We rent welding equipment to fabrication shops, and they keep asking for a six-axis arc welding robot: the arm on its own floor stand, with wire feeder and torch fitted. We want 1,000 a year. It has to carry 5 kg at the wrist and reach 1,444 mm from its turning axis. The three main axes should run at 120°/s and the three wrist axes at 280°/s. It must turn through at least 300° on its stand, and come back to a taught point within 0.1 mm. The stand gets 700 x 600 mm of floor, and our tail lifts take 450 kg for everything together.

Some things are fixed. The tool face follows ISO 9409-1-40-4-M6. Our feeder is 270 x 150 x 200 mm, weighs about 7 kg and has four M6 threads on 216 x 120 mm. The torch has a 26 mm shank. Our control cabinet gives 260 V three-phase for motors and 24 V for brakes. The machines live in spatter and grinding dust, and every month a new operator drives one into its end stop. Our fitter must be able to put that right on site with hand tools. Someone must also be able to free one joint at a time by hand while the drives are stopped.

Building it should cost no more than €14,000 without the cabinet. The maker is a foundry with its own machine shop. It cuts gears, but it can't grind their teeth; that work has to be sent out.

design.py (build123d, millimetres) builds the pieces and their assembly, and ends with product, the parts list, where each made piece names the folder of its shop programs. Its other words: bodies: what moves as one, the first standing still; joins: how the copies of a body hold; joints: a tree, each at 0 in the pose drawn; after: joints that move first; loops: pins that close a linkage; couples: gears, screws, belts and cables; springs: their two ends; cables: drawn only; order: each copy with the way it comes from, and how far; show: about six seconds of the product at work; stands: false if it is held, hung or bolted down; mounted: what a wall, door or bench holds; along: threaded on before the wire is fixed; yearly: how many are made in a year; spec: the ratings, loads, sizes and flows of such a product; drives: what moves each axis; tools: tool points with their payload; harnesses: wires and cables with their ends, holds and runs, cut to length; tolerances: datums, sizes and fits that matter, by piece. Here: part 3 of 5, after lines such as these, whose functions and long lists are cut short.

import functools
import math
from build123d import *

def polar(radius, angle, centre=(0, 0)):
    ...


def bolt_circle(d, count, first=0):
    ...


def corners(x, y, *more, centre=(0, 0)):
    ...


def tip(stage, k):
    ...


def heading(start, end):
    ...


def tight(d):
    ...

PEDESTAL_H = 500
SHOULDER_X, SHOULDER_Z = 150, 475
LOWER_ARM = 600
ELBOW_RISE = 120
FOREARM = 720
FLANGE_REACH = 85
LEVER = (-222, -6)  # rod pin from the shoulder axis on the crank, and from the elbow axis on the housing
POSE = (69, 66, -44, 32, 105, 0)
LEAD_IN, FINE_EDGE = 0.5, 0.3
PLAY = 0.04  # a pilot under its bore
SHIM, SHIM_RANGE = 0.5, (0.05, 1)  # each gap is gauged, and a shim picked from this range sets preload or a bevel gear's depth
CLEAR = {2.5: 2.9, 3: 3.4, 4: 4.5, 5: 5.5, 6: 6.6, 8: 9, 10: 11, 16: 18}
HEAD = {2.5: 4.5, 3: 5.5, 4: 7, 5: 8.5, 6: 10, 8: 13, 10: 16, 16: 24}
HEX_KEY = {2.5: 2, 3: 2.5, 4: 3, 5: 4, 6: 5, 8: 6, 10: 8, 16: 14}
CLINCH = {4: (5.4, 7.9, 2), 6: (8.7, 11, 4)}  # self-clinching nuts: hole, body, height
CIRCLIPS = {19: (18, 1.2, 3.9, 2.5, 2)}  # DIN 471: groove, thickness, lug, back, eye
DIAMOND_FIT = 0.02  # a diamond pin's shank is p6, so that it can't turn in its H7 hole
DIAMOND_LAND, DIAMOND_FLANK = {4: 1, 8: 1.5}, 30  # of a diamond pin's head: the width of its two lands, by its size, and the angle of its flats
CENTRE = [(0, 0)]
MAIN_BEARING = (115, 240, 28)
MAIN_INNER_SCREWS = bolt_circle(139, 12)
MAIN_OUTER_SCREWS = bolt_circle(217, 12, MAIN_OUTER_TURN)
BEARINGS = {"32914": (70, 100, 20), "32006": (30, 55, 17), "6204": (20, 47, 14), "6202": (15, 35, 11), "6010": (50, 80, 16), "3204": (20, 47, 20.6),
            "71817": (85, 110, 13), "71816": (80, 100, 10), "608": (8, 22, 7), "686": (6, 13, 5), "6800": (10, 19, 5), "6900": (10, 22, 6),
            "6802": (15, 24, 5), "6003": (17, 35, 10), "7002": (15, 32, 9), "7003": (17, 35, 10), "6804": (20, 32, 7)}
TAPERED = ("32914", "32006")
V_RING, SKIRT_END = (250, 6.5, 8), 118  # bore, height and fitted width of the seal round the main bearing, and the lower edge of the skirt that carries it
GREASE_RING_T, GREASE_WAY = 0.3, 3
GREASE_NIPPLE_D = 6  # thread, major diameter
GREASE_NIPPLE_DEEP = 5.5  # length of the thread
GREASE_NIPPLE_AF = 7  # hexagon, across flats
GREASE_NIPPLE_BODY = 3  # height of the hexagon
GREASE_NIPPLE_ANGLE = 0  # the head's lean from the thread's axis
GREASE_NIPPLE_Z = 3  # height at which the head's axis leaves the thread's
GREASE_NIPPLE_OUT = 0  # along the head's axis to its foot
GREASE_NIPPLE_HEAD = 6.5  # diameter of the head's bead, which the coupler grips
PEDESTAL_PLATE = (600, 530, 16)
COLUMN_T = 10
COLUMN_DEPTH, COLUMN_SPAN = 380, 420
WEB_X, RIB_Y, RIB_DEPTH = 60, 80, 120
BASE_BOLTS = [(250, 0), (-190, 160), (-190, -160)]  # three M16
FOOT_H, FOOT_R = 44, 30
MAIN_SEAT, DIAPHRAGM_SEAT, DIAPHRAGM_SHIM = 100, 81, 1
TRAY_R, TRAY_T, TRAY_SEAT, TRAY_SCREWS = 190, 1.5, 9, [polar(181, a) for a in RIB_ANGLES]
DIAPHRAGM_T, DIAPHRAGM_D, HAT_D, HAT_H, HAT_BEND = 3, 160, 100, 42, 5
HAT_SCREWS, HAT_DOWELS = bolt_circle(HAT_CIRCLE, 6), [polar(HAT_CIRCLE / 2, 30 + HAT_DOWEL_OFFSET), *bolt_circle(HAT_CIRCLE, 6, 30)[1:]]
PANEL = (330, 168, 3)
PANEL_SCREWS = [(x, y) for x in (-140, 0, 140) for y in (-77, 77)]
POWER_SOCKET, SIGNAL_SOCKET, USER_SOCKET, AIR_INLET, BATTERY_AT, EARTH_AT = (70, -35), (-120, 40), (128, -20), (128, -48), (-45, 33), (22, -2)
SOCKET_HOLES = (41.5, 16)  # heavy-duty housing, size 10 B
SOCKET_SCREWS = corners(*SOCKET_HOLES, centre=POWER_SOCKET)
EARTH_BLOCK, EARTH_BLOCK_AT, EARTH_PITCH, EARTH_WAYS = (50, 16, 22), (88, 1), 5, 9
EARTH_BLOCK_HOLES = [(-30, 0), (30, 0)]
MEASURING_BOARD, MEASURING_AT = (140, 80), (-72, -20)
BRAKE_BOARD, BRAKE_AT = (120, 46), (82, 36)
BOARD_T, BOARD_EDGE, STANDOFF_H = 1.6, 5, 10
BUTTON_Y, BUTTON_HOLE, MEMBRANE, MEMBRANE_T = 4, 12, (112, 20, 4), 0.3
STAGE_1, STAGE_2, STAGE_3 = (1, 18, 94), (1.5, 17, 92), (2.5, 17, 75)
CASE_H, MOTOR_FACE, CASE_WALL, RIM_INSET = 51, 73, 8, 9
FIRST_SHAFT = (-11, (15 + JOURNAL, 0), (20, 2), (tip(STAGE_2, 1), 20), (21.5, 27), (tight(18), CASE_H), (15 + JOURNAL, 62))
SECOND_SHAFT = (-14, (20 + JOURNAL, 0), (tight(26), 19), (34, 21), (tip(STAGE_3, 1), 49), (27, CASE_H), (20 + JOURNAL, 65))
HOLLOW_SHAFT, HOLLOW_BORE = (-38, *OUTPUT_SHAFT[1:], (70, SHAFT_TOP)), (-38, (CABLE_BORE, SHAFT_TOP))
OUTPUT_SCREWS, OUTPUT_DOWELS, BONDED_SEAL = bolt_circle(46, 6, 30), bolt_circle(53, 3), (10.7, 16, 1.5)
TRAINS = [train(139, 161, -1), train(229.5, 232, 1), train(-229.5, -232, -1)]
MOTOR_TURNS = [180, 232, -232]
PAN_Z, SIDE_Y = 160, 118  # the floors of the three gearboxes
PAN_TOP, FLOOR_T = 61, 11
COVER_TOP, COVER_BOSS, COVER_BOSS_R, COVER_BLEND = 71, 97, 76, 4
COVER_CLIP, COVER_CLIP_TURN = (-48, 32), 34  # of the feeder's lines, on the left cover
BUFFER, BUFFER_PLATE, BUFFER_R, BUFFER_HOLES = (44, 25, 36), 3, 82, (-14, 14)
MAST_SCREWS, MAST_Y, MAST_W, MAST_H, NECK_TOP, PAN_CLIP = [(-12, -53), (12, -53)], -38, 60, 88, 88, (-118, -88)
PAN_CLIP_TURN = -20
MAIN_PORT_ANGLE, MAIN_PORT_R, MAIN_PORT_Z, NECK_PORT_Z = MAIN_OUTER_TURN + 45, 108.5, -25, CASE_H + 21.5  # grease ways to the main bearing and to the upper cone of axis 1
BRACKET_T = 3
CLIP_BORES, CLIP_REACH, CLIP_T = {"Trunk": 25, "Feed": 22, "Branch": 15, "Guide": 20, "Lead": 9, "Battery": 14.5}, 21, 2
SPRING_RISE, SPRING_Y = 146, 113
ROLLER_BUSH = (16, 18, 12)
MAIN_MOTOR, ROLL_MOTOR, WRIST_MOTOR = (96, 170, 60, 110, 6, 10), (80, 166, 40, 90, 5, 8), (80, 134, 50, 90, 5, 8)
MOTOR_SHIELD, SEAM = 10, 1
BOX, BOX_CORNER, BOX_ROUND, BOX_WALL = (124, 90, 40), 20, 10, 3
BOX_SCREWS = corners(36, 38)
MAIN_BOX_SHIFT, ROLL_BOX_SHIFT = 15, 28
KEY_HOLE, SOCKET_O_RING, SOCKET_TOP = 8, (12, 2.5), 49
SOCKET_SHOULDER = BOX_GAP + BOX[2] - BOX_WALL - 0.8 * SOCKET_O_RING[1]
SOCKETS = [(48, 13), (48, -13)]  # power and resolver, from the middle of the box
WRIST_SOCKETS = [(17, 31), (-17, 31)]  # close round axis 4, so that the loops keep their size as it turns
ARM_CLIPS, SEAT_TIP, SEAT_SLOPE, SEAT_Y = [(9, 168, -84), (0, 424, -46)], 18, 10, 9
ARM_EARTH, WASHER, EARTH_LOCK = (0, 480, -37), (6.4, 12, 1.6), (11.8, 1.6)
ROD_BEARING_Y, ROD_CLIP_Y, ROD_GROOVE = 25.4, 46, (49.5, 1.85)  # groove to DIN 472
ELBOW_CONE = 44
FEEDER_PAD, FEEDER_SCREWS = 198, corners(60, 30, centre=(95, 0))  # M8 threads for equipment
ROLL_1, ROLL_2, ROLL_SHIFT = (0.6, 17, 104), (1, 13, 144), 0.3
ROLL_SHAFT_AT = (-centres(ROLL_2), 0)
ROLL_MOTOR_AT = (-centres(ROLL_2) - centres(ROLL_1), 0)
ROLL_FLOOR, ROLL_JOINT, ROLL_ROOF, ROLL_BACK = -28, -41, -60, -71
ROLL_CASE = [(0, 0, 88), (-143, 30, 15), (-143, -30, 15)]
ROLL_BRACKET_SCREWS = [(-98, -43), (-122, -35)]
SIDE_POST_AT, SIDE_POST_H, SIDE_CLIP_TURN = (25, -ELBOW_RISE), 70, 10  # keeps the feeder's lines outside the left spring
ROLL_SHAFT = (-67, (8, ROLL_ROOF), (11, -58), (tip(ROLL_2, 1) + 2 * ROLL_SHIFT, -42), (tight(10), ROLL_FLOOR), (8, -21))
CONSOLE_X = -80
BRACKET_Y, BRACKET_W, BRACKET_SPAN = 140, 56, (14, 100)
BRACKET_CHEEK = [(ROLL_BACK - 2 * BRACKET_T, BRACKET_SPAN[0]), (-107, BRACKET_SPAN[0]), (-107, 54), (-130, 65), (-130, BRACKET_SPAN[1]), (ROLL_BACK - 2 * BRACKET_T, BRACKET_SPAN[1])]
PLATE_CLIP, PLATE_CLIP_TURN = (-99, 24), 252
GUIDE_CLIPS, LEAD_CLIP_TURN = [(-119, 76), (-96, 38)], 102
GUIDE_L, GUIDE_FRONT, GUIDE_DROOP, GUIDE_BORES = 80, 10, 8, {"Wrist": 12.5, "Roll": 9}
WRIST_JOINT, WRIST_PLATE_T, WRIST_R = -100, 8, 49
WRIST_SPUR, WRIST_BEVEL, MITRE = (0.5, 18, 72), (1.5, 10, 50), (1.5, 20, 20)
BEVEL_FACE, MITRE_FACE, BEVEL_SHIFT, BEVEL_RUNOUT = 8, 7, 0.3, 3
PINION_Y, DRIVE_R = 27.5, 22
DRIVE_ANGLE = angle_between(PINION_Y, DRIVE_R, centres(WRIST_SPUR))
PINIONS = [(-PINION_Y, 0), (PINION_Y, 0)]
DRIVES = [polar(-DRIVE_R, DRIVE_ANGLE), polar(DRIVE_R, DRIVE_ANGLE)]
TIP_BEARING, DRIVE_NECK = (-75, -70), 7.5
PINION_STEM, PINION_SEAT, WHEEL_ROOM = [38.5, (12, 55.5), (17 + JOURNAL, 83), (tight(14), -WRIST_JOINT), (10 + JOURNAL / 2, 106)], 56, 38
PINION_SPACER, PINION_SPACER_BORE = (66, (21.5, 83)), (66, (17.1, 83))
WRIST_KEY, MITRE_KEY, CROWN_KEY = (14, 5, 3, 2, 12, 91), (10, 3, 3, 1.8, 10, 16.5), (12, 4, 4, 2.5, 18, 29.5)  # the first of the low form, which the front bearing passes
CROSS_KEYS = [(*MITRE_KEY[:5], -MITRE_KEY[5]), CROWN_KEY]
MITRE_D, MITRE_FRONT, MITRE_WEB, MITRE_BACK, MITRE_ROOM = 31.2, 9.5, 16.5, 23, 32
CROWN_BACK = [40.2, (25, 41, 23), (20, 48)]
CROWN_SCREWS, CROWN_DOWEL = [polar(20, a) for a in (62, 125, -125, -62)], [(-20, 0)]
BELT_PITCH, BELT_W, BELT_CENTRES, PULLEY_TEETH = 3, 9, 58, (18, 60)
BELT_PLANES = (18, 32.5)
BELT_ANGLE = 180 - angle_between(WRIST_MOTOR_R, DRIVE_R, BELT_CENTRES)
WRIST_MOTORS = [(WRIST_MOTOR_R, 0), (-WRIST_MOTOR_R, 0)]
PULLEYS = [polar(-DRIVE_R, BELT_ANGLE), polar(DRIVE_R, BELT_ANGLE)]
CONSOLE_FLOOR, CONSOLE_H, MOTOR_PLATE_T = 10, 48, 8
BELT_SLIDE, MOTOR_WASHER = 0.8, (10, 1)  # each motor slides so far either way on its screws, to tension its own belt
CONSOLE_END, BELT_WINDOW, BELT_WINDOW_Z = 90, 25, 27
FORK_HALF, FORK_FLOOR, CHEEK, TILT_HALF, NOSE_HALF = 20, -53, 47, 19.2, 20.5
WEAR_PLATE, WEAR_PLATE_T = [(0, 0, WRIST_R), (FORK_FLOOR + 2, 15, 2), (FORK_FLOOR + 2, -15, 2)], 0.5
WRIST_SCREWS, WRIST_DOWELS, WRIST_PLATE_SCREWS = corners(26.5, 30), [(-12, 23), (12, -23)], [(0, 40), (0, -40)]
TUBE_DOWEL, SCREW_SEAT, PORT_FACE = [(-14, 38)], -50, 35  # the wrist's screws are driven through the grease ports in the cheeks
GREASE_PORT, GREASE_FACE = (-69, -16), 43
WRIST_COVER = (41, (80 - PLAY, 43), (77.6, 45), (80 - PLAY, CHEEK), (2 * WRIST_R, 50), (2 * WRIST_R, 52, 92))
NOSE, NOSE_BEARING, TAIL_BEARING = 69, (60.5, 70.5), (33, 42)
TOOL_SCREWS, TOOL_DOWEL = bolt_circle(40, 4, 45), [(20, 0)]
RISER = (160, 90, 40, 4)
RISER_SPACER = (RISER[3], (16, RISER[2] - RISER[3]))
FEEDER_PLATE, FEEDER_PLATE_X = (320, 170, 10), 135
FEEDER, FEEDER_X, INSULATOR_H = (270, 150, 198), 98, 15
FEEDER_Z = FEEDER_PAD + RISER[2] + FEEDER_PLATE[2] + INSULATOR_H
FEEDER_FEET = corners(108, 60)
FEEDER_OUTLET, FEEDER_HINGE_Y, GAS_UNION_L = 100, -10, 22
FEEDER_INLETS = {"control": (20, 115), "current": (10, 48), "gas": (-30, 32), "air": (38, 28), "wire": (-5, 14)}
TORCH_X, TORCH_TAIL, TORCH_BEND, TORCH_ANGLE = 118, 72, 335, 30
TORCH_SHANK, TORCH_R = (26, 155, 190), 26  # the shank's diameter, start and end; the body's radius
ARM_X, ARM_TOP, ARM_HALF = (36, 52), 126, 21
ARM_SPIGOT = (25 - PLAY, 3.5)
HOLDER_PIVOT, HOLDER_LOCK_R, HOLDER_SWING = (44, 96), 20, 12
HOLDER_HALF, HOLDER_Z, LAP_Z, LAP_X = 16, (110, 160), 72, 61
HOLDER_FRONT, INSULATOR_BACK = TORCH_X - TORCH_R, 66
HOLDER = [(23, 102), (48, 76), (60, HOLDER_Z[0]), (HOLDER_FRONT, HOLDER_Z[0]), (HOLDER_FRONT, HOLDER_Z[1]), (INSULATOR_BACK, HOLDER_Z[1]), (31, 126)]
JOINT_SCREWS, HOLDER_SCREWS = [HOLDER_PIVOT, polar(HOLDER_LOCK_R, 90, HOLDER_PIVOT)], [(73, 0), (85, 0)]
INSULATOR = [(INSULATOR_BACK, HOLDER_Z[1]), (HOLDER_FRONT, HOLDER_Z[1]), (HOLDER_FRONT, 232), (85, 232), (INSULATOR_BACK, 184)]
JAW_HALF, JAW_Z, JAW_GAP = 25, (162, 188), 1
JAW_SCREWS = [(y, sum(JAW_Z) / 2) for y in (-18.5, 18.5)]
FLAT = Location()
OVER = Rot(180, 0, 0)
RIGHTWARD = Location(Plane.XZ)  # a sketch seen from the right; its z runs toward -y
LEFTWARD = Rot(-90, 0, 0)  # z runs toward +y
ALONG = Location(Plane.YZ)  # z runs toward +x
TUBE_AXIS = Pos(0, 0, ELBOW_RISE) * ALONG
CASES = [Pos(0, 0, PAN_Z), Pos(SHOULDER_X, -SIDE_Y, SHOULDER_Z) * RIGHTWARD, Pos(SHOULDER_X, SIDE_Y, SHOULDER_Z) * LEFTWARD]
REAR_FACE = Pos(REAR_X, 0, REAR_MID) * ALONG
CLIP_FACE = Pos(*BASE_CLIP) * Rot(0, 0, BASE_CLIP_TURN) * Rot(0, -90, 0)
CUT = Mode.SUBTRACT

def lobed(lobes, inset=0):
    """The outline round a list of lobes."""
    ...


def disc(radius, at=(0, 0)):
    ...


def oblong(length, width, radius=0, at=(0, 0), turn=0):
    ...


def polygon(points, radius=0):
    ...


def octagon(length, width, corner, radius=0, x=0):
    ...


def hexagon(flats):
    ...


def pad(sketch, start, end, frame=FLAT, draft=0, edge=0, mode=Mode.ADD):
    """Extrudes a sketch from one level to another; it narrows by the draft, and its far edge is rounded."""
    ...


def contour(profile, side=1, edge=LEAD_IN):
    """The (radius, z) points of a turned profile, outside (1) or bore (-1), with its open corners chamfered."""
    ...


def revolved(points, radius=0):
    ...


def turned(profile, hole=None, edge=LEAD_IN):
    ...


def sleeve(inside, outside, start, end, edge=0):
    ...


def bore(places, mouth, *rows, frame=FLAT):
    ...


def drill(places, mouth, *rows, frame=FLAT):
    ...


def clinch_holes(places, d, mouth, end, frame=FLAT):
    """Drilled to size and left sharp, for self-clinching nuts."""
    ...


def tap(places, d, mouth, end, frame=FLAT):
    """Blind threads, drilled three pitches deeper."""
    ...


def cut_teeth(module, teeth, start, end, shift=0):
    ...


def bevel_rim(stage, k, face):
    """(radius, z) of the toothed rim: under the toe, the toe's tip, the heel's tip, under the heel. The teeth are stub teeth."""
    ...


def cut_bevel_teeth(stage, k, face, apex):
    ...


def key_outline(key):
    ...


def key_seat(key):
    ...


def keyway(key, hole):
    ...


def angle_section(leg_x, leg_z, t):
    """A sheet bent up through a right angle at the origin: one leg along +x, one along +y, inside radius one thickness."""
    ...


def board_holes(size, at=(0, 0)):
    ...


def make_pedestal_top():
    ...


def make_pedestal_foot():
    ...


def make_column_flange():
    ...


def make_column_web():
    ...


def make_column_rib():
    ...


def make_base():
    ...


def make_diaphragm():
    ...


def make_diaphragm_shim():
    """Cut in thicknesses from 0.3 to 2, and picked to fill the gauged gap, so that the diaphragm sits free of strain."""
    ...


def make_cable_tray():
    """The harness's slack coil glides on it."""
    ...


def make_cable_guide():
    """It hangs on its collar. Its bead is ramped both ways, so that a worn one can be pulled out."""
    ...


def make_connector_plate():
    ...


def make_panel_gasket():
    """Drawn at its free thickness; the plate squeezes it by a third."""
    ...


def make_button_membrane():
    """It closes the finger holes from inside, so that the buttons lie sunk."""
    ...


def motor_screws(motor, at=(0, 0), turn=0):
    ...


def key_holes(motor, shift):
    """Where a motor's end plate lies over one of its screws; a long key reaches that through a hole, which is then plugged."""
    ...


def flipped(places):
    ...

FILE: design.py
def bevel_blank(stage, k, face, behind, ahead=None, apex=0):
    """The outside of a bevel gear: the steps and hub on the side of its apex, the face cone, and the steps behind it."""
    _, toe, heel, under = [(r, z + apex) for r, z in bevel_rim(stage, k, face)]
    front = contour((*ahead[:-1], (ahead[-1], toe[1])))[:-2] + [(ahead[-1] / 2, toe[1])] if ahead else []
    return front + [toe, heel] + contour((heel[1], (2 * heel[0], behind[0]), *behind[1:]))[2:]


PINION_BLANK = bevel_blank(WRIST_BEVEL, 1, BEVEL_FACE, PINION_STEM)
MITRE_BLANK = [(min(r, MITRE_D / 2), z) for r, z in bevel_blank(MITRE, 1, MITRE_FACE, [MITRE_WEB, (20, MITRE_BACK)])]
MITRE_BORE = (MITRE_BLANK[0][1], (MITRE_KEY[0], MITRE_BACK))
TILT_CROWN_BORE = (MITRE_WEB + 0.4, (22, MITRE_BACK + SHIM + 6), (18, MITRE_BACK + 8), (0, 48))
TILT_CROWN_BLANK = bevel_blank(WRIST_BEVEL, 2, BEVEL_FACE, CROWN_BACK, (TILT_CROWN_BORE[0], (MITRE_ROOM - PLAY, TILT_HALF), 50), PINION_Y)
TWIST_CROWN_BLANK = bevel_blank(WRIST_BEVEL, 2, BEVEL_FACE, CROWN_BACK, (TILT_HALF + SHIM, (18.5, TILT_HALF + 1.5), 26), PINION_Y)
TWIST_CROWN_BORE = (TILT_HALF + SHIM, (CROWN_KEY[0], CROWN_BACK[-1][1]))
CROSS_SHAFT = (-MITRE_BACK - SHIM - 6, (10, -MITRE_BACK), (tight(10), SHIM - MITRE_BORE[0]), (17, TILT_HALF - 5), (15, TILT_HALF - 0.3), (tight(12), CROWN_BACK[0]))


def bevel_gear(blank, hole, stage, k, face, apex=0):
    with BuildPart() as gear:
        add(revolved(blank + (contour(hole, -1, FINE_EDGE) if hole else [(0, blank[0][1]), (0, blank[-1][1])])[::-1]))
        cut_bevel_teeth(stage, k, face, apex)
    return gear.part


def make_bevel_pinion():
    with BuildPart() as pinion:
        add(bevel_gear(PINION_BLANK, None, WRIST_BEVEL, 1, BEVEL_FACE))
        key_seat(WRIST_KEY)
    return pinion.part


def make_pinion_spacer():
    return turned(PINION_SPACER, PINION_SPACER_BORE, FINE_EDGE)


def make_mitre_gear():
    with BuildPart() as gear:
        add(bevel_gear(MITRE_BLANK, MITRE_BORE, MITRE, 1, MITRE_FACE))
        keyway(MITRE_KEY, MITRE_BORE)
    return gear.part


def make_tilt_crown():
    with BuildPart() as crown:
        add(bevel_gear(TILT_CROWN_BLANK, TILT_CROWN_BORE, WRIST_BEVEL, 2, BEVEL_FACE, PINION_Y))
        drill(CROWN_SCREWS, CROWN_BACK[0], (8, TILT_HALF + 14), (CLEAR[4], TILT_HALF))
        bore(CROWN_DOWEL, TILT_HALF, (4, TILT_HALF + 7))
    return crown.part


def make_twist_crown():
    with BuildPart() as crown:
        add(bevel_gear(TWIST_CROWN_BLANK, TWIST_CROWN_BORE, WRIST_BEVEL, 2, BEVEL_FACE, PINION_Y))
        keyway(CROWN_KEY, TWIST_CROWN_BORE)
    return crown.part


def make_cross_shaft():
    with BuildPart() as shaft:
        add(turned(CROSS_SHAFT))
        for key in CROSS_KEYS:
            key_seat(key)
    return shaft.part


# ---------------------------------------------------------------- carriers of the welding equipment and cables


def make_cable_mast():
    with BuildPart() as mast:
        pad(angle_section(24, MAST_H, BRACKET_T), -MAST_W / 2, MAST_W / 2, Pos(0, MAST_Y, 0) * Rot(0, 0, 180) * ALONG)
        drill(MAST_SCREWS, 0, (CLEAR[6], BRACKET_T))
        clinch_holes([(CLIP_REACH, MAST_H - 10)], 6, -MAST_Y, BRACKET_T - MAST_Y, RIGHTWARD)
    return mast.part


def make_cable_bracket():
    with BuildSketch() as cheek:
        add(polygon(BRACKET_CHEEK))
        fillet(cheek.vertices().sort_by(Axis.X)[:-2], 7)
    with BuildPart() as bracket:
        pad(angle_section(BRACKET_W, 3 * BRACKET_T, BRACKET_T), *BRACKET_SPAN, Pos(ROLL_BACK, -BRACKET_Y, 0) * Rot(0, 0, 90))
        pad(cheek.sketch, BRACKET_Y - BRACKET_T, BRACKET_Y, RIGHTWARD)
        drill(ROLL_BRACKET_SCREWS, ROLL_BACK, (CLEAR[6], ROLL_BACK - BRACKET_T), frame=TUBE_AXIS)
        clinch_holes([PLATE_CLIP], 6, ROLL_BACK, ROLL_BACK - BRACKET_T, ALONG)
        clinch_holes(GUIDE_CLIPS, 6, BRACKET_Y, BRACKET_Y - BRACKET_T, RIGHTWARD)
    return bracket.part


def make_feeder_riser():
    length, width, height, wall = RISER
    with BuildPart() as riser:
        pad(oblong(width, height), -length / 2, length / 2, ALONG)
        pad(oblong(width - 2 * wall, height - 2 * wall), -length / 2, length / 2, ALONG, mode=CUT)
        drill(corners(60, 30), -height / 2, (CLEAR[8], height / 2))
    return riser.part


def make_riser_spacer():
    with BuildPart() as spacer:
        add(turned(RISER_SPACER))
        drill(CENTRE, RISER_SPACER[1][1], (CLEAR[8], RISER_SPACER[0]))
    return spacer.part


def make_feeder_plate():
    with BuildPart() as plate:
        pad(oblong(*FEEDER_PLATE[:2], 30, (FEEDER_PLATE_X, 0)), 0, FEEDER_PLATE[2])
        drill(FEEDER_SCREWS, 0, (CLEAR[8], FEEDER_PLATE[2]))
        drill([(FEEDER_X + x, y) for x, y in FEEDER_FEET], 0, (CLEAR[6], FEEDER_PLATE[2]))
    return plate.part


def arm_lap():
    return oblong(2 * LAP_X, ARM_TOP, at=(0, LAP_Z + ARM_TOP / 2))


def make_torch_arm():
    with BuildSketch() as side:
        Polygon((-25, 0), (ARM_X[1], 0), (ARM_X[1], ARM_TOP), (ARM_X[0], ARM_TOP), (ARM_X[0], 12), (-25, 12), align=None)
        fillet([side.vertices().sort_by_distance((*at, 0))[0] for at in ((ARM_X[1], 0), (ARM_X[0], 12))], 9)
    with BuildPart() as arm:
        pad(side.sketch, -ARM_HALF, ARM_HALF, RIGHTWARD)
        drill(TOOL_SCREWS, 0, (CLEAR[6], 12))
        add(OVER * turned((-1, ARM_SPIGOT)))  # for the flange's 25 H7 recess
        bore(TOOL_DOWEL, 0, (6, 12))
        pad(arm_lap(), 0, -ARM_HALF, RIGHTWARD, mode=CUT)
        tap(JOINT_SCREWS, 6, 0, 14, RIGHTWARD)
    return arm.part


def swing_slot():
    with BuildSketch() as slot:
        SlotArc(Edge.make_three_point_arc(*[polar(HOLDER_LOCK_R, 90 + k * HOLDER_SWING, HOLDER_PIVOT) for k in (-1, 0, 1)]), CLEAR[6])
    return slot.sketch


def holder_lap():
    return oblong(2 * LAP_X, 2 * HOLDER_Z[1])


def make_torch_holder():
    with BuildSketch() as side:
        add(polygon(HOLDER))
        fillet([corner for corner in side.vertices() if corner.X < LAP_X], 7)
    with BuildPart() as holder:
        pad(side.sketch, -HOLDER_HALF, HOLDER_HALF, RIGHTWARD)
        pad(holder_lap(), 0, HOLDER_HALF, RIGHTWARD, mode=CUT)
        pad(swing_slot(), 0, -HOLDER_HALF, RIGHTWARD, mode=CUT)
        drill([HOLDER_PIVOT], -HOLDER_HALF, (CLEAR[6], 0), frame=RIGHTWARD)
        drill(HOLDER_SCREWS, HOLDER_Z[1], (CLEAR[6], HOLDER_Z[0]))
    return holder.part


def make_torch_insulator():
    """The red block that keeps the welding current off the robot; the holder's screws and the jaws' screws do not meet in it."""
    with BuildSketch() as side:
        add(polygon(INSULATOR))
        fillet([side.vertices().sort_by_distance((*at, 0))[0] for at in INSULATOR[3:]], 6)
    with BuildPart() as block:
        pad(side.sketch, -JAW_HALF, JAW_HALF, RIGHTWARD)
        tap(HOLDER_SCREWS, 6, HOLDER_Z[1], HOLDER_Z[1] + 17)
        tap(JAW_SCREWS, 6, HOLDER_FRONT, HOLDER_FRONT - 20, ALONG)
    return block.part


def make_torch_jaw():
    with BuildPart() as jaw:
        pad(oblong(TORCH_R - JAW_GAP / 2, 2 * JAW_HALF, 1.5, ((TORCH_R + JAW_GAP / 2) / 2, 0)), *JAW_Z)
        pad(disc(TORCH_SHANK[0] / 2), *JAW_Z, mode=CUT)
        drill(JAW_SCREWS, TORCH_R, (CLEAR[6], JAW_GAP / 2), frame=ALONG)
    return jaw.part


# ---------------------------------------------------------------- bought parts


@functools.cache
def make_screw(d, length):
    """ISO 4762."""
    with BuildPart() as screw:
        add(revolved([(0, -length), (0.4 * d, -length), (d / 2, 0.1 * d - length), (d / 2, 0), (HEAD[d] / 2, 0), (HEAD[d] / 2, 0.9 * d), (0.45 * HEAD[d], d), (0, d)]))
        pad(hexagon(HEX_KEY[d]), 0.45 * d, d, mode=CUT)
    return screw.part


@functools.cache
def make_washer_screw(d, length, washer):
    """ISO 4762 with a captive washer (diameter, thickness), whose underside is on z = 0."""
    with BuildPart() as screw:
        add(Pos(0, 0, washer[1]) * make_screw(d, length))
        pad(disc(washer[0] / 2), 0, washer[1])
    return screw.part


@functools.cache
def make_dowel(d, length):
    return turned((0, (d, length)), edge=0.3)


@functools.cache
def make_diamond_pin(d, length):
    """Its round half is pressed in below z = 0. Its head bears only along y, and leaves room along x, toward the round dowel."""
    land, slope = DIAMOND_LAND[d], math.tan(math.radians(DIAMOND_FLANK))
    waist = (land + slope * math.sqrt((d - PLAY) ** 2 - land ** 2)) / 2
    with BuildPart() as pin:
        add(turned((-length / 2, (d + DIAMOND_FIT, 0), (d - PLAY, length / 2))))
        pad(disc(d) - polygon([(waist, 0), (0, waist / slope), (-waist, 0), (0, -waist / slope)]), 0, length / 2, mode=CUT)
    return pin.part


@functools.cache
def make_key(key):
    with BuildPart() as part:
        pad(key_outline(key), key[0] / 2 - key[3], key[0] / 2 - key[3] + key[2], ALONG)
    return part.part


def raceway(number, gap=0):
    """Where the inner ring with its balls or taper rollers meets the outer ring; a cone's back is on z = 0."""
    inside, outside, width = BEARINGS[number]
    rows = [(0.5, 0.25), (0.32, 0.5), (0.5, 0.75)] if number == "3204" else [(0.32, 0.25), (0.7, 0.5), (0.32, 0.75)] if number in ("6204", "6202") else []
    shape = [(0.8, 0.2), (0.56, 0.9)] if number in TAPERED else [(0.32, 0), *rows, (0.32, 1)]
    return [(inside / 2 + u * (outside - inside) / 2 + gap, v * width) for u, v in shape]


@functools.cache
def make_inner_ring(number):
    inside, outside, width = BEARINGS[number]
    r, h = inside / 2, (outside - inside) / 2
    if number in TAPERED:
        return revolved([(r, 1), (r + 1, 0), (r + 0.5 * h, 0), *raceway(number), (r + 0.25 * h, 0.9 * width), (r + 0.25 * h, width), (r, width)])
    return revolved(contour((0, (inside, width)), -1, FINE_EDGE) + raceway(number)[::-1])


@functools.cache
def make_outer_ring(number):
    _, outside, width = BEARINGS[number]
    race = raceway(number, 0.03)
    if number in TAPERED:
        return revolved([race[0], *contour((race[0][1], (outside, width))), (race[1][0], width), race[1]])
    return revolved(contour((0, (outside, width)), 1, FINE_EDGE) + race[::-1])


def make_main_ring(outer):
    inside, outside, width = MAIN_BEARING
    pitch, roller, gap = (inside + outside) / 4, 8, 0.25 if outer else 0
    edge = outside / 2 if outer else inside / 2
    with BuildPart() as ring:
        add(revolved([(edge, 0), (pitch + gap, 0), (pitch + gap, width / 2 - roller), (pitch + roller + gap / 5, width / 2), (pitch + gap, width / 2 + roller), (pitch + gap, width), (edge, width)]))
        if outer:
            drill(MAIN_OUTER_SCREWS, 0, (14, 8.6), (CLEAR[8], width))
            drill([polar(MAIN_PORT_R, MAIN_PORT_ANGLE)], width, (GREASE_WAY + 1, width / 2 - 2))
            drill([(0, width / 2)], MAIN_PORT_R, (GREASE_WAY, pitch), frame=Rot(0, 0, MAIN_PORT_ANGLE) * ALONG)
        else:
            drill(MAIN_INNER_SCREWS, 0, (8, width))
    return ring.part


@functools.cache
def make_seal(size):
    r, outer, width = size[0] / 2, size[1] / 2, size[2]
    t = (outer - r) / 4
    return revolved([(r + t, 0), (outer, 0), (outer, width), (outer - t, width), (outer - t, t), (r + 2 * t, t), (r + t, 0.8 * width), (r, 0.8 * width), (r, 0.6 * width)])


def make_v_ring():
    """Its lip is drawn 0.3 into the face on z = 0."""
    r, height, width = V_RING[0] / 2, *V_RING[1:]
    return revolved([(r, width), (r, 2), (r + height, -0.3), (r + height, 0.7), (r + 1.5, 2.8), (r + height, 3.5), (r + height, width)])


def make_grease_ring():
    """Clamped behind a cone; its rim reaches to the cup's face and keeps the grease in the bearing."""
    inside, outside, width = BEARINGS["32914"]
    r, rim, t = inside / 2 + 0.1, outside / 2 - 1, GREASE_RING_T
    return revolved([(r, 0), (rim, 0), (rim, 0.2 * width + t - 0.05), (rim - t, 0.2 * width + t - 0.05), (rim - t, t), (r, t)])


def make_grease_nipple_nipple():
    lean = math.radians(GREASE_NIPPLE_ANGLE)
    along = (math.sin(lean), 0, math.cos(lean))
    with BuildPart() as nipple:
        Cylinder(GREASE_NIPPLE_D / 2, GREASE_NIPPLE_DEEP, align=(Align.CENTER, Align.CENTER, Align.MAX))
        chamfer(nipple.edges().group_by(Axis.Z)[0], 0.6)
        with BuildSketch():
            RegularPolygon(GREASE_NIPPLE_AF / 2, 6, major_radius=False, rotation=30)  # a flat faces +x
        extrude(amount=GREASE_NIPPLE_BODY)
        with BuildSketch(Plane(origin=(0, 0, GREASE_NIPPLE_Z), x_dir=(along[2], 0, -along[0]), z_dir=(0, -1, 0))):  # half the head
            f = GREASE_NIPPLE_OUT
            Polygon((0, 0), (3, 0), (3, f), (2.45, f + 1.4), (2.45, f + 2.8), (GREASE_NIPPLE_HEAD / 2, f + 3.8), (GREASE_NIPPLE_HEAD / 2, f + 4.9), (1.6, f + 7.5), (0, f + 7.5), align=None)
        revolve(axis=Axis((0, 0, GREASE_NIPPLE_Z), along))
        with Locations(Plane(origin=(0, 0, GREASE_NIPPLE_Z), x_dir=(along[2], 0, -along[0]), z_dir=along).offset(GREASE_NIPPLE_OUT + 7.5)):
            Cylinder(1, 1, mode=Mode.SUBTRACT)
            with Locations((0, 0, -0.9)):
                Sphere(0.9)  # the ball that closes it
        with Locations((0, 0, -GREASE_NIPPLE_DEEP)):
            Cylinder(1.25, GREASE_NIPPLE_DEEP + GREASE_NIPPLE_Z, align=(Align.CENTER, Align.CENTER, Align.MIN), mode=Mode.SUBTRACT)
    return nipple.part


@functools.cache
def make_o_ring(inside, cord):
    with BuildPart() as ring:
        Torus((inside + cord) / 2, cord / 2)
    return ring.part


@functools.cache
def make_x_ring(inside, cord):
    lobes = [polar(cord * reach, 90 * k + turn, ((inside + cord) / 2, cord / 2)) for k in range(4) for reach, turn in ((0.38, 0), (0.577, 30), (0.577, 60))]
    return revolved(lobes)


@functools.cache
def make_circlip(d):
    """DIN 471."""
    groove, t, lug, back, eye = CIRCLIPS[d]
    groove, gap = groove / 2, 0.18 * d
    with BuildPart() as clip:
        with BuildSketch() as flat:
            add(disc(groove + 0.8 * back, (0, 0.2 * back)))
            add(oblong(gap + 2 * lug, groove + lug, at=(0, -1.1 * groove - lug / 2)))
            Circle(groove + lug, mode=Mode.INTERSECT)
            Circle(groove, mode=CUT)
            Rectangle(gap, 2 * groove, align=(Align.CENTER, Align.MAX), mode=CUT)
            fillet(flat.vertices(), 0.15 * back)
            with Locations(*[polar(groove + lug / 2, angle) for angle in (-109, -71)]):
                Circle(eye / 2, mode=CUT)
        extrude(amount=t)
    return clip.part


@functools.cache
def make_bore_circlip():
    """DIN 472, 47 x 1.75."""
    groove, lug, back, gap = ROD_GROOVE[0] / 2, 6.4, 4.4, 7.3
    with BuildPart() as clip:
        with BuildSketch() as flat:
            Circle(groove + back)
            add(disc(groove - 0.8 * back, (0, -0.2 * back)), mode=CUT)
            add(oblong(gap + 2 * lug, 2.2 * lug, at=(0, -groove)))
            Circle(groove, mode=Mode.INTERSECT)
            Rectangle(gap, 2 * groove, align=(Align.CENTER, Align.MAX), mode=CUT)
            fillet(flat.vertices(), 0.15 * back)
            with Locations((-6.2, -20), (6.2, -20)):
                Circle(1.25, mode=CUT)
        extrude(amount=1.75)
    return clip.part


@functools.cache
def make_shim(size):
    return sleeve(size[0] + 0.2, size[1] - 0.2, 0, SHIM)


@functools.cache
def make_bonded_seal():
    return sleeve(*BONDED_SEAL[:2], 0, BONDED_SEAL[2])


@functools.cache
def make_washer():
    return sleeve(*WASHER[:2], 0, WASHER[2])


@functools.cache
def make_clinch_nut(d):
    hole, body, height = CLINCH[d]
    return turned((-0.9, (hole, 0), (body, height)), (-0.9, (d, height)), 0)


def make_stop_pin():
    """ISO 2341 A, 16 x 40."""
    return turned((-40, (16, 0), (25, 4.5)), edge=1.5)


def make_roll_stop_pin():
    """ISO 4766, M8 x 16. In a crash of axis 4 it bends, and is renewed from behind."""
    with BuildPart() as pin:
        add(turned((-16, (8, 0)), edge=0.8))
        pad(oblong(10, 1.2), -2.2, 0, mode=CUT)
    return pin.part


@functools.cache
def make_buffer_block():
    with BuildPart() as block:
        pad(oblong(*BUFFER[:2], 2), 0, BUFFER[2], edge=1.5)
        drill([(x, 0) for x in BUFFER_HOLES], BUFFER[2], (9.5, BUFFER_PLATE), (CLEAR[5], 0))
    return block.part


@functools.cache
def make_roller_bush():
    return sleeve(*ROLLER_BUSH[:2], -ROLLER_BUSH[2] / 2, ROLLER_BUSH[2] / 2, FINE_EDGE)


def make_neck_grommet():
    return turned((-4, (76, 0), (79, 1.5)), (-4, (24, 1.5)))


@functools.cache
def make_window_cap():
    free = BELT_WINDOW + 0.8
    return turned((-6, (BELT_WINDOW - 0.6, -4, free), (free, 0), (BELT_WINDOW + 4, 1)), (-6, (BELT_WINDOW - 3, -0.5), (0, 1)), 0)


def make_felt_wiper():
    with BuildPart() as wiper:
        pad(oblong(2 * (FORK_HALF - WEAR_PLATE_T), 30), 0, 6)
    return wiper.part


def make_lock_nut(thread, face, outside, width):
    """KMK; the face on z = 0 is narrower than the nut."""
    with BuildPart() as nut:
        add(turned((0, (face, (outside - face) / 2, outside), (outside, width)), (0, (thread, width))))
        with PolarLocations(outside / 2, 4):
            Box(4, 5 if thread > 20 else 4, 2 * width, mode=CUT)
    return nut.part


@functools.cache
def make_oil_plug():
    with BuildPart() as plug:
        add(turned((-12, (16, 0), (22, 5))))
        pad(hexagon(8), -3, 5, mode=CUT)
    return plug.part


@functools.cache
def make_buffer(d, height, thread, tapped=False):
    with BuildPart() as buffer:
        add(turned((-10, (thread, 0), (d, height))))
        if tapped:
            drill(CENTRE, height, (thread, height - 8))
    return buffer.part

@functools.cache
def make_motor_case(motor, shift, sockets_behind=False):
    square, length, spigot, _, screw, flange = motor
    with BuildPart() as case:
        pad(disc((spigot - PLAY) / 2), 0, -4)
        pad(oblong(square, square, 10), 0, flange)
        barrel = octagon(square, square, 27, 14) if motor == MAIN_MOTOR else octagon(square - 1, square - 1, 9)
        pad(barrel, flange, length - 8)
        for z in (flange + MOTOR_SHIELD, length - 8 - MOTOR_SHIELD):  # seams between the barrel and its end shields
            pad(disc(square) - Face(barrel.wire().offset_2d(-SEAM / 2)), z - SEAM / 2, z + SEAM / 2, mode=CUT)
        for x, y in motor_screws(motor):
            pad(lobed([(x, y, 6), (1.3 * x, 1.3 * y, HEAD[screw])]), flange, length - 8, mode=CUT)
        drill(motor_screws(motor), flange, (screw + 2 * BELT_SLIDE if motor == WRIST_MOTOR else CLEAR[screw], 0))
        pad(octagon(*BOX[:2], BOX_CORNER, BOX_ROUND, shift), length - 8, length)
        drill(key_holes(motor, shift), length, (KEY_HOLE, length - 8))
        drill([(x + shift, y) for x, y in BOX_SCREWS], length, (4, length - 8))
        for x, y in WRIST_SOCKETS if sockets_behind else SOCKETS:
            pad(disc(SOCKET_O_RING[0] / 2, (x + shift, y)), length - 4, length + SOCKET_TOP if sockets_behind else length - 18)
            if sockets_behind:  # a shoulder presses an O-ring under the box's roof
                pad(disc(SOCKET_O_RING[0] / 2 + SOCKET_O_RING[1], (x + shift, y)), length, length + SOCKET_SHOULDER)
        add(turned((-4, (20.1, 14), (square - 14, length - 50), (20.1, length - 42), (square - 20, length - 10), (14, length)), edge=0), mode=CUT)
    return case.part


@functools.cache
def make_stator(motor):
    return sleeve(motor[0] / 2 + 1, motor[0] - 14, 18, motor[1] - 54, 3)


@functools.cache
def make_brake(motor):
    return sleeve(16, motor[0] - 20, motor[1] - 36, motor[1] - 10, 1)


@functools.cache
def make_resolver(motor):
    return sleeve(21, 52, motor[1], motor[1] + 24, 1)


@functools.cache
def make_rotor(motor, stage=None, reach=44):
    """Shaft with magnets, brake disc and resolver rotor; it ends in a pinion, or with a flat for a pulley."""
    square, length = motor[:2]
    nose = [(tip(stage, 1), 13 - reach), (stage[0] * (stage[1] - 3), -4)] if stage else [(8, -4)]
    with BuildPart() as rotor:
        add(turned((-reach, *nose, (20, 14.1), (26, 26), (square / 2, length - 62), (26, length - 50.1), (20, length - 40), (square - 26, length - 36.2), (12, length + 3), (20, length + 21)), edge=0))
        if stage:
            cut_teeth(*stage[:2], -reach, 13 - reach)
        else:
            pad(oblong(8, 2 * reach - 16, at=(0, -reach)), 3.5, 4, RIGHTWARD, mode=CUT)
    return rotor.part


def belt_radius(teeth):
    return teeth * BELT_PITCH / (2 * math.pi)


@functools.cache
def make_pulley(teeth, hole):
    """The belt runs on z = 0; the small pulley is open toward the shaft's end."""
    d, side = 2 * belt_radius(teeth) - 0.76, BELT_W / 2 + 0.6
    profile = (-side - 1.2, (d + 5, -side), (d, side), (d + 5, side + 1.2), (20, 13.8)) if teeth > 30 else (-side, (d, side), (20, 13))
    with BuildPart() as pulley:
        add(turned(profile, (profile[0], (hole, profile[-1][1])), 0))
        drill(bolt_circle(d - 0.6, teeth), -side, (1.9, side))
        drill([(0, 10)], 0, (4, 11), frame=ALONG)
    return pulley.part


@functools.cache
def make_set_screw(d, length):
    with BuildPart() as screw:
        add(turned((-length, (d, 0)), edge=d / 10))
        pad(hexagon(d / 2), -d / 2, 0, mode=CUT)
    return screw.part


@functools.cache
def make_belt():
    """Drawn by its back, from the large pulley to the small one."""
    pulleys = [(0, 0, belt_radius(PULLEY_TEETH[1])), (BELT_CENTRES, 0, belt_radius(PULLEY_TEETH[0]))]
    with BuildPart() as belt:
        pad(lobed(pulleys, -0.8), -BELT_W / 2, BELT_W / 2)
        pad(lobed(pulleys, 0.38), -BELT_W / 2, BELT_W / 2, mode=CUT)
    return belt.part


@functools.cache
def make_wrist_plug():
    return turned((48.5, (28, 52), (36, 53.5, 33)), (48.5, (24, 51.5), (0, 53.5)), 0)


@functools.cache
def make_standoff():
    with BuildPart() as standoff:
        pad(hexagon(5.5), 0, STANDOFF_H)
        pad(disc(1.5), 0, -PANEL[2])
        drill(CENTRE, STANDOFF_H, (3, 3))
    return standoff.part


def make_power_socket():
    with BuildPart() as socket:
        pad(oblong(93, 43, 4), 0, -4)
        pad(oblong(73, 43, 4), -4, -28)
        pad(oblong(62, 34, 2), 0, 14)
        pad(oblong(66, 36, 2), -28, -14, mode=CUT)
        drill(corners(*SOCKET_HOLES), 0, (CLEAR[4], -4))
    return socket.part


def make_earth_block():
    with BuildPart() as block:
        pad(oblong(*EARTH_BLOCK[:2], 1), 0, EARTH_BLOCK[2])
        pad(oblong(EARTH_BLOCK[0] + 20, EARTH_BLOCK[1], 3), 0, 3)
        drill(EARTH_BLOCK_HOLES, 0, (CLEAR[3], 3))
        drill([(EARTH_PITCH * (k - (EARTH_WAYS - 1) / 2), 0) for k in range(EARTH_WAYS)], EARTH_BLOCK[2], (3, EARTH_BLOCK[2] - 10))
    return block.part


@functools.cache
def make_bulkhead(d):
    """A round socket or air fitting with its collar outside the plate."""
    with BuildPart() as socket:
        add(turned((-PANEL[2] - 16, (d, -PANEL[2] - 3), (d + 6, -PANEL[2]), (d, 12))))
        drill(CENTRE, -PANEL[2] - 16, (d - 4, -PANEL[2] - 6), (4, 12))
    return socket.part


@functools.cache
def make_panel_nut(d):
    with BuildPart() as nut:
        pad(hexagon(d + 3), 0, 4)
        drill(CENTRE, 0, (d, 4))
    return nut.part


def make_battery():
    return turned((-25, (14.5, 25)))


def clip_height(d):
    return d / 2 + 2.5


@functools.cache
def make_clip(d):
    """A rubber-lined P-clip: the screw is at the origin, the bundle runs along y beside it."""
    with BuildPart() as clip:
        pad(disc(clip_height(d), (-CLIP_REACH, clip_height(d))), -7.5, 7.5, RIGHTWARD)
        pad(oblong(CLIP_REACH + 9, 14, at=(3 - CLIP_REACH / 2, 0)), 0, CLIP_T)
        pad(disc(d / 2, (-CLIP_REACH, clip_height(d))), -7.5, 7.5, RIGHTWARD, mode=CUT)
        drill(CENTRE, 0, (6.4, CLIP_T))
    return clip.part


def make_clip_post():
    with BuildPart() as post:
        pad(hexagon(13), 0, SIDE_POST_H)
        pad(disc(3), 0, -10)
        drill(CENTRE, SIDE_POST_H, (6, SIDE_POST_H - 12))
    return post.part


def make_guide_sleeve(bore_d):
    """A thick rubber hose that leads a bundle away from its clip; the slit through which the bundle is laid in is drawn shut"""
    return sleeve(bore_d, CLIP_BORES["Guide"], -GUIDE_L / 2, GUIDE_L / 2, 1)


def make_feeder_case():
    length, width, height = FEEDER
    with BuildPart() as case:
        pad(oblong(length, width, 24), 0, height, edge=6)
        pad(oblong(length - 4, width - 4, 22), 11, height - 2, edge=4, mode=CUT)
        with BuildSketch() as louvres:
            with Locations(*[(x, z) for x in (-82, -2, 78) for z in (36, 56, 134, 154)]):
                SlotOverall(56, 8)
        pad(louvres.sketch, -width, width, RIGHTWARD, mode=CUT)
        for x in (-88, 58):  # screws of the side panels
            for side in (1, -1):
                pad(disc(5, (x, 16)), side * width / 2, side * (width / 2 + 3), RIGHTWARD, edge=2)
        pad(oblong(length, SEAM, at=(0, FEEDER_HINGE_Y)), height - SEAM, height, mode=CUT)  # the lid's seam
        for x in (-50, 88):  # its hinges
            pad(oblong(34, 16, 3, (x, FEEDER_HINGE_Y)), height - SEAM, height + 13, edge=2.5)
        pad(disc(22, (0, FEEDER_OUTLET)), length / 2, length / 2 + 30, ALONG, edge=3)
        for at in FEEDER_INLETS.values():
            pad(disc(9, at), -length / 2, -length / 2 - 14, ALONG, edge=1)
        drill(FEEDER_FEET, 0, (6, 11))
    return case.part


def make_feeder_guard():
    with BuildPart() as latch:
        pad(oblong(76, 62, 10, (6, FEEDER[2] - 38)), FEEDER[0] / 2, FEEDER[0] / 2 + 12, ALONG, edge=5)
    return latch.part


def make_gas_union():
    with BuildPart() as union:
        pad(hexagon(17), 0, 13, edge=1)
        pad(disc(5.5), 13, GAS_UNION_L, edge=1)
    return union.part


def make_feeder_drive():
    """Gearmotor, roll plate, four rolls and gas valve"""
    with BuildPart() as drive:
        pad(oblong(250, 170, 6, (0, 96)), -8, -20, RIGHTWARD)
        for at in corners(26, 20.5, centre=(55, FEEDER_OUTLET)):
            pad(disc(20, at), -8, 6, RIGHTWARD, edge=1)
        pad(oblong(70, 70, 10, (45, 70)), -20, -68, RIGHTWARD)
        pad(disc(28, (42, 70)), 10, -100, ALONG, edge=4)
        pad(oblong(110, 30, 4, (-60, -5)), 11, 40)
    return drive.part


def make_torch_body():
    with BuildPart() as body:
        add(turned((TORCH_SHANK[1], TORCH_SHANK[::2], (44, 200), (2 * TORCH_R, 268), (44, 274), (2 * TORCH_R, 282), (30, 300))))
        pad(disc(9, (0, 222)), 20, 44, ALONG, edge=3)
    return body.part


def make_torch_sleeve():
    return turned((TORCH_TAIL, (36, 90, 46), (46, 140), (46, 155, 38)), edge=0)


def make_torch_collar():
    with BuildPart() as nut:
        pad(hexagon(30), 300, 322, edge=2)
    return nut.part


NECK_R, NECK_RUN, NOZZLE_L = 150, 40, 95
NECK_END = Pos(-NECK_R, 0, TORCH_BEND) * Rot(0, -TORCH_ANGLE, 0) * Pos(NECK_R, 0, 0)


def make_torch_neck():
    with BuildPart() as neck:
        pad(disc(10), 322, TORCH_BEND)
        revolve(Pos(0, 0, TORCH_BEND) * disc(10), Axis((-NECK_R, 0, TORCH_BEND), (0, -1, 0)), TORCH_ANGLE)
        pad(disc(10), 0, NECK_RUN, NECK_END)
    return neck.part


def make_gas_nozzle():
    """With the contact tip and the wire's stick-out."""
    end = NECK_RUN + NOZZLE_L
    return revolved([(0, NECK_RUN), (12, NECK_RUN), (12, end - 30), (9, end), (7.5, end), (9, end - 30), (3.5, end - 30), (2.5, end - 1), (0.6, end - 1), (0.6, end + 14), (0, end + 14)])


# ---------------------------------------------------------------- places

TURN = Pos(0, 0, PEDESTAL_H)
BASE = TURN * Rot(0, 0, -POSE[0])
PANEL_AT = BASE * REAR_FACE
LOWER = TURN * Pos(SHOULDER_X, 0, SHOULDER_Z) * Rot(0, POSE[1], 0)
CRANK = LOWER * Rot(0, POSE[2], 0)
ROD = CRANK * Pos(LEVER[0], 0, LEVER[1]) * Rot(0, -POSE[2], 0)
UPPER = LOWER * Pos(0, 0, LOWER_ARM) * Rot(0, POSE[2], 0)
HOUSING = UPPER * TUBE_AXIS
ROLL = HOUSING * Rot(0, 0, POSE[3])
DRIVE_UNIT = ROLL * Pos(0, 0, CONSOLE_X) * Rot(0, 0, DRIVE_ANGLE + BELT_ANGLE) * Rot(180, 0, 0)
WRIST = UPPER * Pos(FOREARM, 0, ELBOW_RISE) * Rot(POSE[3], 0, 0)
TILT = WRIST * Rot(0, POSE[4], 0)
TWIST = TILT * ALONG * Rot(0, 0, 90 + POSE[5])
TOOL = TWIST * Pos(0, 0, FLANGE_REACH)
TORCH = TOOL * Pos(TORCH_X, 0, 0)
FEEDER_AT = UPPER * Pos(FEEDER_X, 0, FEEDER_Z)


def point(frame, *at):
    return [round(v, 3) for v in (frame * Pos(*at or (0, 0, 0))).position]


def way(frame, *direction):
    return [round(v, 6) for v in (frame * Pos(*direction or (0, 0, 1))).position - frame.position]


def at_each(frame, places, z, turn=FLAT):
    return [frame * Pos(x, y, z) * turn for x, y in places]


def diamond_at(frame, dowels, z):
    """The second place of a pair of dowels, with its x along the line through both."""
    return frame * Pos(*dowels[1], z) * Rot(0, 0, heading(*dowels))


def bearing_to(frame, other):
    """The angle about a shaft at which another shaft lies."""
    seen = (frame.inverse() * other * Pos(0, 0, 50)).position
    return math.degrees(math.atan2(seen.Y, seen.X))


def meshed(frame, teeth, mate, mate_teeth):
    """A gear's place, turned so that its teeth fall into its mate's gaps."""
    return frame * Rot(0, 0, bearing_to(frame, mate) + (180 + bearing_to(mate, frame) * mate_teeth) % 360 / teeth)


def away(frame, mate):
    """A frame whose z points from a gear's mate to the gear."""
    return mate * Rot(0, 0, bearing_to(mate, frame)) * ALONG


BOXES = [TURN * case for case in CASES]
OUTPUTS = [BASE * CASES[0], LOWER * Pos(0, -SIDE_Y, 0) * RIGHTWARD, CRANK * Pos(0, SIDE_Y, 0) * LEFTWARD]
SECONDS = [meshed(box * Pos(*t[0]), STAGE_3[1], mate, STAGE_3[2]) for box, t, mate in zip(BOXES, TRAINS, OUTPUTS)]
FIRSTS = [meshed(box * Pos(*t[1]), STAGE_2[1], mate, STAGE_2[2]) for box, t, mate in zip(BOXES, TRAINS, SECONDS)]
MOTORS = [box * Pos(*t[2], MOTOR_FACE) * Rot(0, 0, turn) for box, t, turn in zip(BOXES, TRAINS, MOTOR_TURNS)]
WRIST_ROTORS = at_each(DRIVE_UNIT, WRIST_MOTORS, CONSOLE_H + MOTOR_PLATE_T, Rot(0, 0, 90))
MOTORS += [HOUSING * Pos(*ROLL_MOTOR_AT) * Rot(0, 0, -90), WRIST_ROTORS[0], WRIST_ROTORS[1] * Rot(0, 0, 180)]
MOTOR_KINDS = [(MAIN_MOTOR, MAIN_BOX_SHIFT)] * 3 + [(ROLL_MOTOR, ROLL_BOX_SHIFT)] + [(WRIST_MOTOR, 0)] * 2
MOTOR_BOXES = [motor * Pos(shift, 0, size[1]) for motor, (size, shift) in zip(MOTORS, MOTOR_KINDS)]
MOTOR_PLUGS = [(k, at) for k, (motor, (size, shift)) in enumerate(zip(MOTORS, MOTOR_KINDS), 1) for at in at_each(motor, key_holes(size, shift), size[1])]
MAIN_ROTORS = [meshed(motor, STAGE_1[1], mate, STAGE_1[2]) for motor, mate in zip(MOTORS, FIRSTS)]
ROLL_IDLER = meshed(HOUSING * Pos(*ROLL_SHAFT_AT), ROLL_2[1], ROLL, ROLL_2[2])
ROLL_ROTOR = meshed(MOTORS[3], ROLL_1[1], ROLL_IDLER, ROLL_1[2])
CROSS_MITRE = meshed(TILT * RIGHTWARD, MITRE[1], TWIST, MITRE[2])
CROWNS = [TILT * RIGHTWARD, CROSS_MITRE * OVER]
BEVELS = [meshed(WRIST * ALONG * Pos(*at) * OVER, WRIST_BEVEL[1], crown, WRIST_BEVEL[2]) for at, crown in zip(PINIONS, CROWNS)]
SHAFTS = [meshed(ROLL * Pos(*at), WRIST_SPUR[1], mate * OVER, WRIST_SPUR[2]) for at, mate in zip(DRIVES, BEVELS)]
LARGE_PULLEYS = [shaft * Pos(0, 0, CONSOLE_X - z) * OVER for shaft, z in zip(SHAFTS, BELT_PLANES)]
SMALL_PULLEYS = [DRIVE_UNIT * Pos(*at, z) for at, z in zip(WRIST_MOTORS, BELT_PLANES)]
BELTS = [large * Rot(0, 0, bearing_to(large, small)) for large, small in zip(LARGE_PULLEYS, SMALL_PULLEYS)]
ROD_PINS = [link * Pos(LEVER[0], 0, LEVER[1]) * LEFTWARD for link in (CRANK, UPPER)]
ELBOW_SIDES = [UPPER * RIGHTWARD, UPPER * LEFTWARD]
WRIST_SIDES = [WRIST * RIGHTWARD, WRIST * LEFTWARD]
SPRING_ANCHOR = TURN * Pos(SHOULDER_X, 0, SHOULDER_Z + SPRING_RISE)
ROLLERS = [end * side * Pos(0, 0, SPRING_Y) * turn for end, turn in ((SPRING_ANCHOR, OVER), (UPPER, FLAT)) for side in (RIGHTWARD, LEFTWARD)]
SPRING_LEAN = (UPPER.position - SPRING_ANCHOR.position).get_angle(Vector(0, 0, 1))
SIDE_HANDS = list(zip(BOXES[1:], (list, flipped)))
BOARD_POSTS = board_holes(MEASURING_BOARD, MEASURING_AT) + board_holes(BRAKE_BOARD, BRAKE_AT)
EARTH_BLOCK_SCREWS = [(EARTH_BLOCK_AT[0] + x, EARTH_BLOCK_AT[1] + y) for x, y in EARTH_BLOCK_HOLES]
COLUMN = BASE * Pos(0, 0, -PEDESTAL_H / 2)
OUTER_CONES = [box * Pos(0, 0, CASE_H + lift) for box, lift in zip(BOXES, (GREASE_RING_T, 0, 0))]
GREASE_PLUGS = at_each(WRIST * ALONG, WRIST_SCREWS, PORT_FACE) + [WRIST * side * Pos(*GREASE_PORT, GREASE_FACE) for side in (FLAT, OVER)]
SIDE_POST = UPPER * LEFTWARD * Pos(*SIDE_POST_AT, ROLL_CASE[0][2])

# Each clip's copy and the place of its screw
CLIPS = [("Trunk clip-1", BASE * CLIP_FACE),
         ("Battery clip-1", PANEL_AT * Pos(BATTERY_AT[0], BATTERY_AT[1] + CLIP_REACH) * Rot(0, 0, 90)),
         ("Trunk clip-2", BOXES[0] * Pos(CLIP_REACH, MAST_Y, NECK_TOP + MAST_H - 10) * LEFTWARD),
         ("Feed clip-1", BOXES[0] * Pos(*PAN_CLIP, PAN_TOP + 7) * Rot(0, 0, PAN_CLIP_TURN)),
         *[(name, LOWER * ALONG * Pos(*at) * OVER) for name, at in zip(("Branch clip-1", "Branch clip-2"), ARM_CLIPS)],
         ("Branch clip-3", UPPER * ALONG * Pos(*PLATE_CLIP, ROLL_BACK) * Rot(0, 0, PLATE_CLIP_TURN)),
         ("Guide clip-1", UPPER * RIGHTWARD * Pos(*GUIDE_CLIPS[0], BRACKET_Y) * Rot(0, 0, GUIDE_DROOP - 90)),
         ("Feed clip-2", SIDE_POST * Pos(0, 0, SIDE_POST_H) * Rot(0, 0, SIDE_CLIP_TURN)),
         ("Feed clip-3", BOXES[2] * Pos(*COVER_CLIP, COVER_BOSS) * Rot(0, 0, COVER_CLIP_TURN))]
# The lower guide's clip shares its screw with a small one, which holds the same cables on their way forward to the roll motor
TWIN_SCREW = UPPER * RIGHTWARD * Pos(*GUIDE_CLIPS[1], BRACKET_Y)
CLIP_AT = {**dict(CLIPS), "Lead clip-1": TWIN_SCREW * Rot(0, 0, LEAD_CLIP_TURN), "Guide clip-2": TWIN_SCREW * Pos(0, 0, CLIP_T) * Rot(0, 0, GUIDE_DROOP - 90)}
GUIDES = {name: CLIP_AT[f"Guide clip-{k}"] * Pos(-CLIP_REACH, GUIDE_FRONT - GUIDE_L / 2, clip_height(CLIP_BORES["Guide"])) * LEFTWARD for k, name in enumerate(GUIDE_BORES, 1)}
EARTH_POINTS = [PANEL_AT * Pos(*EARTH_AT), LOWER * ALONG * Pos(*ARM_EARTH) * OVER]
SHEET_CLIPS = ("Battery clip-1", "Trunk clip-2", "Branch clip-3", "Guide clip-1", "Lead clip-1")

# Where the bearings of each size stand
SEATS = {
    "32914": [place for box, cone in zip(BOXES, OUTER_CONES) for place in (box * OVER, cone)],
    "6204": [shaft * Pos(0, 0, z) for shaft in SECONDS for z in (SECOND_SHAFT[0], CASE_H)],
    "6202": [shaft * Pos(0, 0, z) for shaft in FIRSTS for z in (FIRST_SHAFT[0], CASE_H)],
    "6010": [CRANK * LEFTWARD * Pos(0, 0, 30)],
    "3204": [pin * Pos(0, 0, ROD_BEARING_Y) for pin in ROD_PINS],
    "32006": [side * Pos(0, 0, ELBOW_CONE) * OVER for side in ELBOW_SIDES],
    "71816": [HOUSING * Pos(0, 0, ROLL_FLOOR + SHIM)],
    "71817": [HOUSING * Pos(0, 0, 152)],
    "608": [ROLL_IDLER * Pos(0, 0, z) for z in (ROLL_FLOOR, ROLL_SHAFT[0])],
    "6900": at_each(DRIVE_UNIT, PULLEYS, 2) + [CROWNS[0] * Pos(0, 0, MITRE_BACK + SHIM)] + [pinion * Pos(0, 0, -WRIST_JOINT) for pinion in BEVELS],
    "6003": [pinion * Pos(0, 0, PINION_SEAT) for pinion in BEVELS],
    "6800": at_each(WRIST * ALONG, DRIVES, WRIST_JOINT - 5),
    "686": at_each(WRIST * ALONG, DRIVES, TIP_BEARING[0]),
    "6804": [crown * Pos(0, 0, WRIST_COVER[0]) for crown in CROWNS],
    "6802": [CROWNS[1] * Pos(0, 0, TILT_HALF - 5)],
    "7002": [TWIST * Pos(0, 0, TAIL_BEARING[0])],
    "7003": [TWIST * Pos(0, 0, NOSE_BEARING[0])],
}


def copies(piece, first, last=None):
    """Names of copies: the first so many, or from first to last."""
    return [f"{piece}-{k}" for k in (range(first, last + 1) if last else range(1, first + 1))]


def each(places, piece):
    return [place * piece for place in places]


def screws(frame, places, z, d, length, turn=FLAT):
    return each(at_each(frame, places, z, turn), make_screw(d, length))


if __name__ == "__main__":
    assembly = Compound(children=[
        BASE * Pos(0, 0, -PEDESTAL_H) * make_pedestal_foot(),  # Pedestal foot-1
        *each([COLUMN * side * Pos(0, 0, COLUMN_SPAN / 2) for side in (RIGHTWARD, LEFTWARD)], make_column_flange()),  # Column flange
        COLUMN * ALONG * Pos(0, 0, WEB_X) * make_column_web(),  # Column web-1
        *each([COLUMN * side * Pos(WEB_X + COLUMN_T + RIB_DEPTH / 2, 0, RIB_Y) for side in (RIGHTWARD, LEFTWARD)], make_column_rib()),  # Column rib
        BASE * Pos(0, 0, -PEDESTAL_PLATE[2]) * make_pedestal_top(),  # Pedestal top-1
        BASE * make_base(),  # Base-1
        *screws(BASE, BASE_BOLTS, FOOT_H, 16, 60),  # Base bolt
        BASE * Pos(0, 0, MAIN_SEAT) * make_main_ring(False),  # Main bearing inner ring-1
        TURN * Pos(0, 0, MAIN_SEAT) * make_main_ring(True),  # Main bearing outer ring-1
        BASE * Pos(0, 0, DIAPHRAGM_SEAT - DIAPHRAGM_SHIM) * make_diaphragm_shim(),  # Diaphragm shim-1
        BASE * Pos(0, 0, DIAPHRAGM_SEAT - DIAPHRAGM_SHIM + HAT_H - DIAPHRAGM_T) * OVER * make_diaphragm(),  # Diaphragm-1
        *screws(BASE, MAIN_INNER_SCREWS, DIAPHRAGM_SEAT - DIAPHRAGM_SHIM - DIAPHRAGM_T, 8, 40, OVER),  # Inner ring screw
        *screws(TURN, MAIN_OUTER_SCREWS, MAIN_SEAT + 8.6, 8, 30, OVER),  # Outer ring screw
        *screws(OUTPUTS[0], HAT_SCREWS, HOLLOW_SHAFT[0] - DIAPHRAGM_T, 6, 16, OVER),  # Diaphragm screw
        *each(at_each(OUTPUTS[0], HAT_DOWELS, HOLLOW_SHAFT[0] - 5), make_dowel(6, 16)),  # Diaphragm dowel
        OUTPUTS[0] * make_cable_guide(),  # Cable guide-1
        BOXES[0] * Pos(0, 0, NECK_TOP) * make_neck_grommet(),  # Neck grommet-1
        BASE * Pos(0, 0, TRAY_SEAT - TRAY_T) * make_cable_tray(),  # Cable tray-1
        *screws(BASE, TRAY_SCREWS, TRAY_SEAT - TRAY_T, 5, 12, OVER),  # Tray screw
        PANEL_AT * make_panel_gasket(),  # Panel gasket-1
        PANEL_AT * Pos(*BRAKE_AT) * Pos(0, BUTTON_Y) * make_button_membrane(),  # Button membrane-1
        PANEL_AT * Pos(0, 0, -PANEL[2]) * make_connector_plate(),  # Connector plate-1
        *screws(PANEL_AT, PANEL_SCREWS, -PANEL[2], 5, 12, OVER),  # Connector plate screw
        PANEL_AT * Pos(*POWER_SOCKET, -PANEL[2]) * make_power_socket(),  # Power socket-1
        *screws(PANEL_AT, SOCKET_SCREWS, -PANEL[2] - 4, 4, 10, OVER),  # Socket screw
        *each(at_each(PANEL_AT, SOCKET_SCREWS, 0), make_clinch_nut(4)),  # Small clinch nut
        *each([at * Pos(0, 0, -BRACKET_T) * OVER for at in [PANEL_AT * Pos(*EARTH_AT)] + [CLIP_AT[name] for name in SHEET_CLIPS]], make_clinch_nut(6)),  # Clinch nut
        *each(at_each(PANEL_AT, [SIGNAL_SOCKET, USER_SOCKET], 0), make_bulkhead(16)),  # Signal socket
        PANEL_AT * Pos(*AIR_INLET) * make_bulkhead(12),  # Air inlet-1
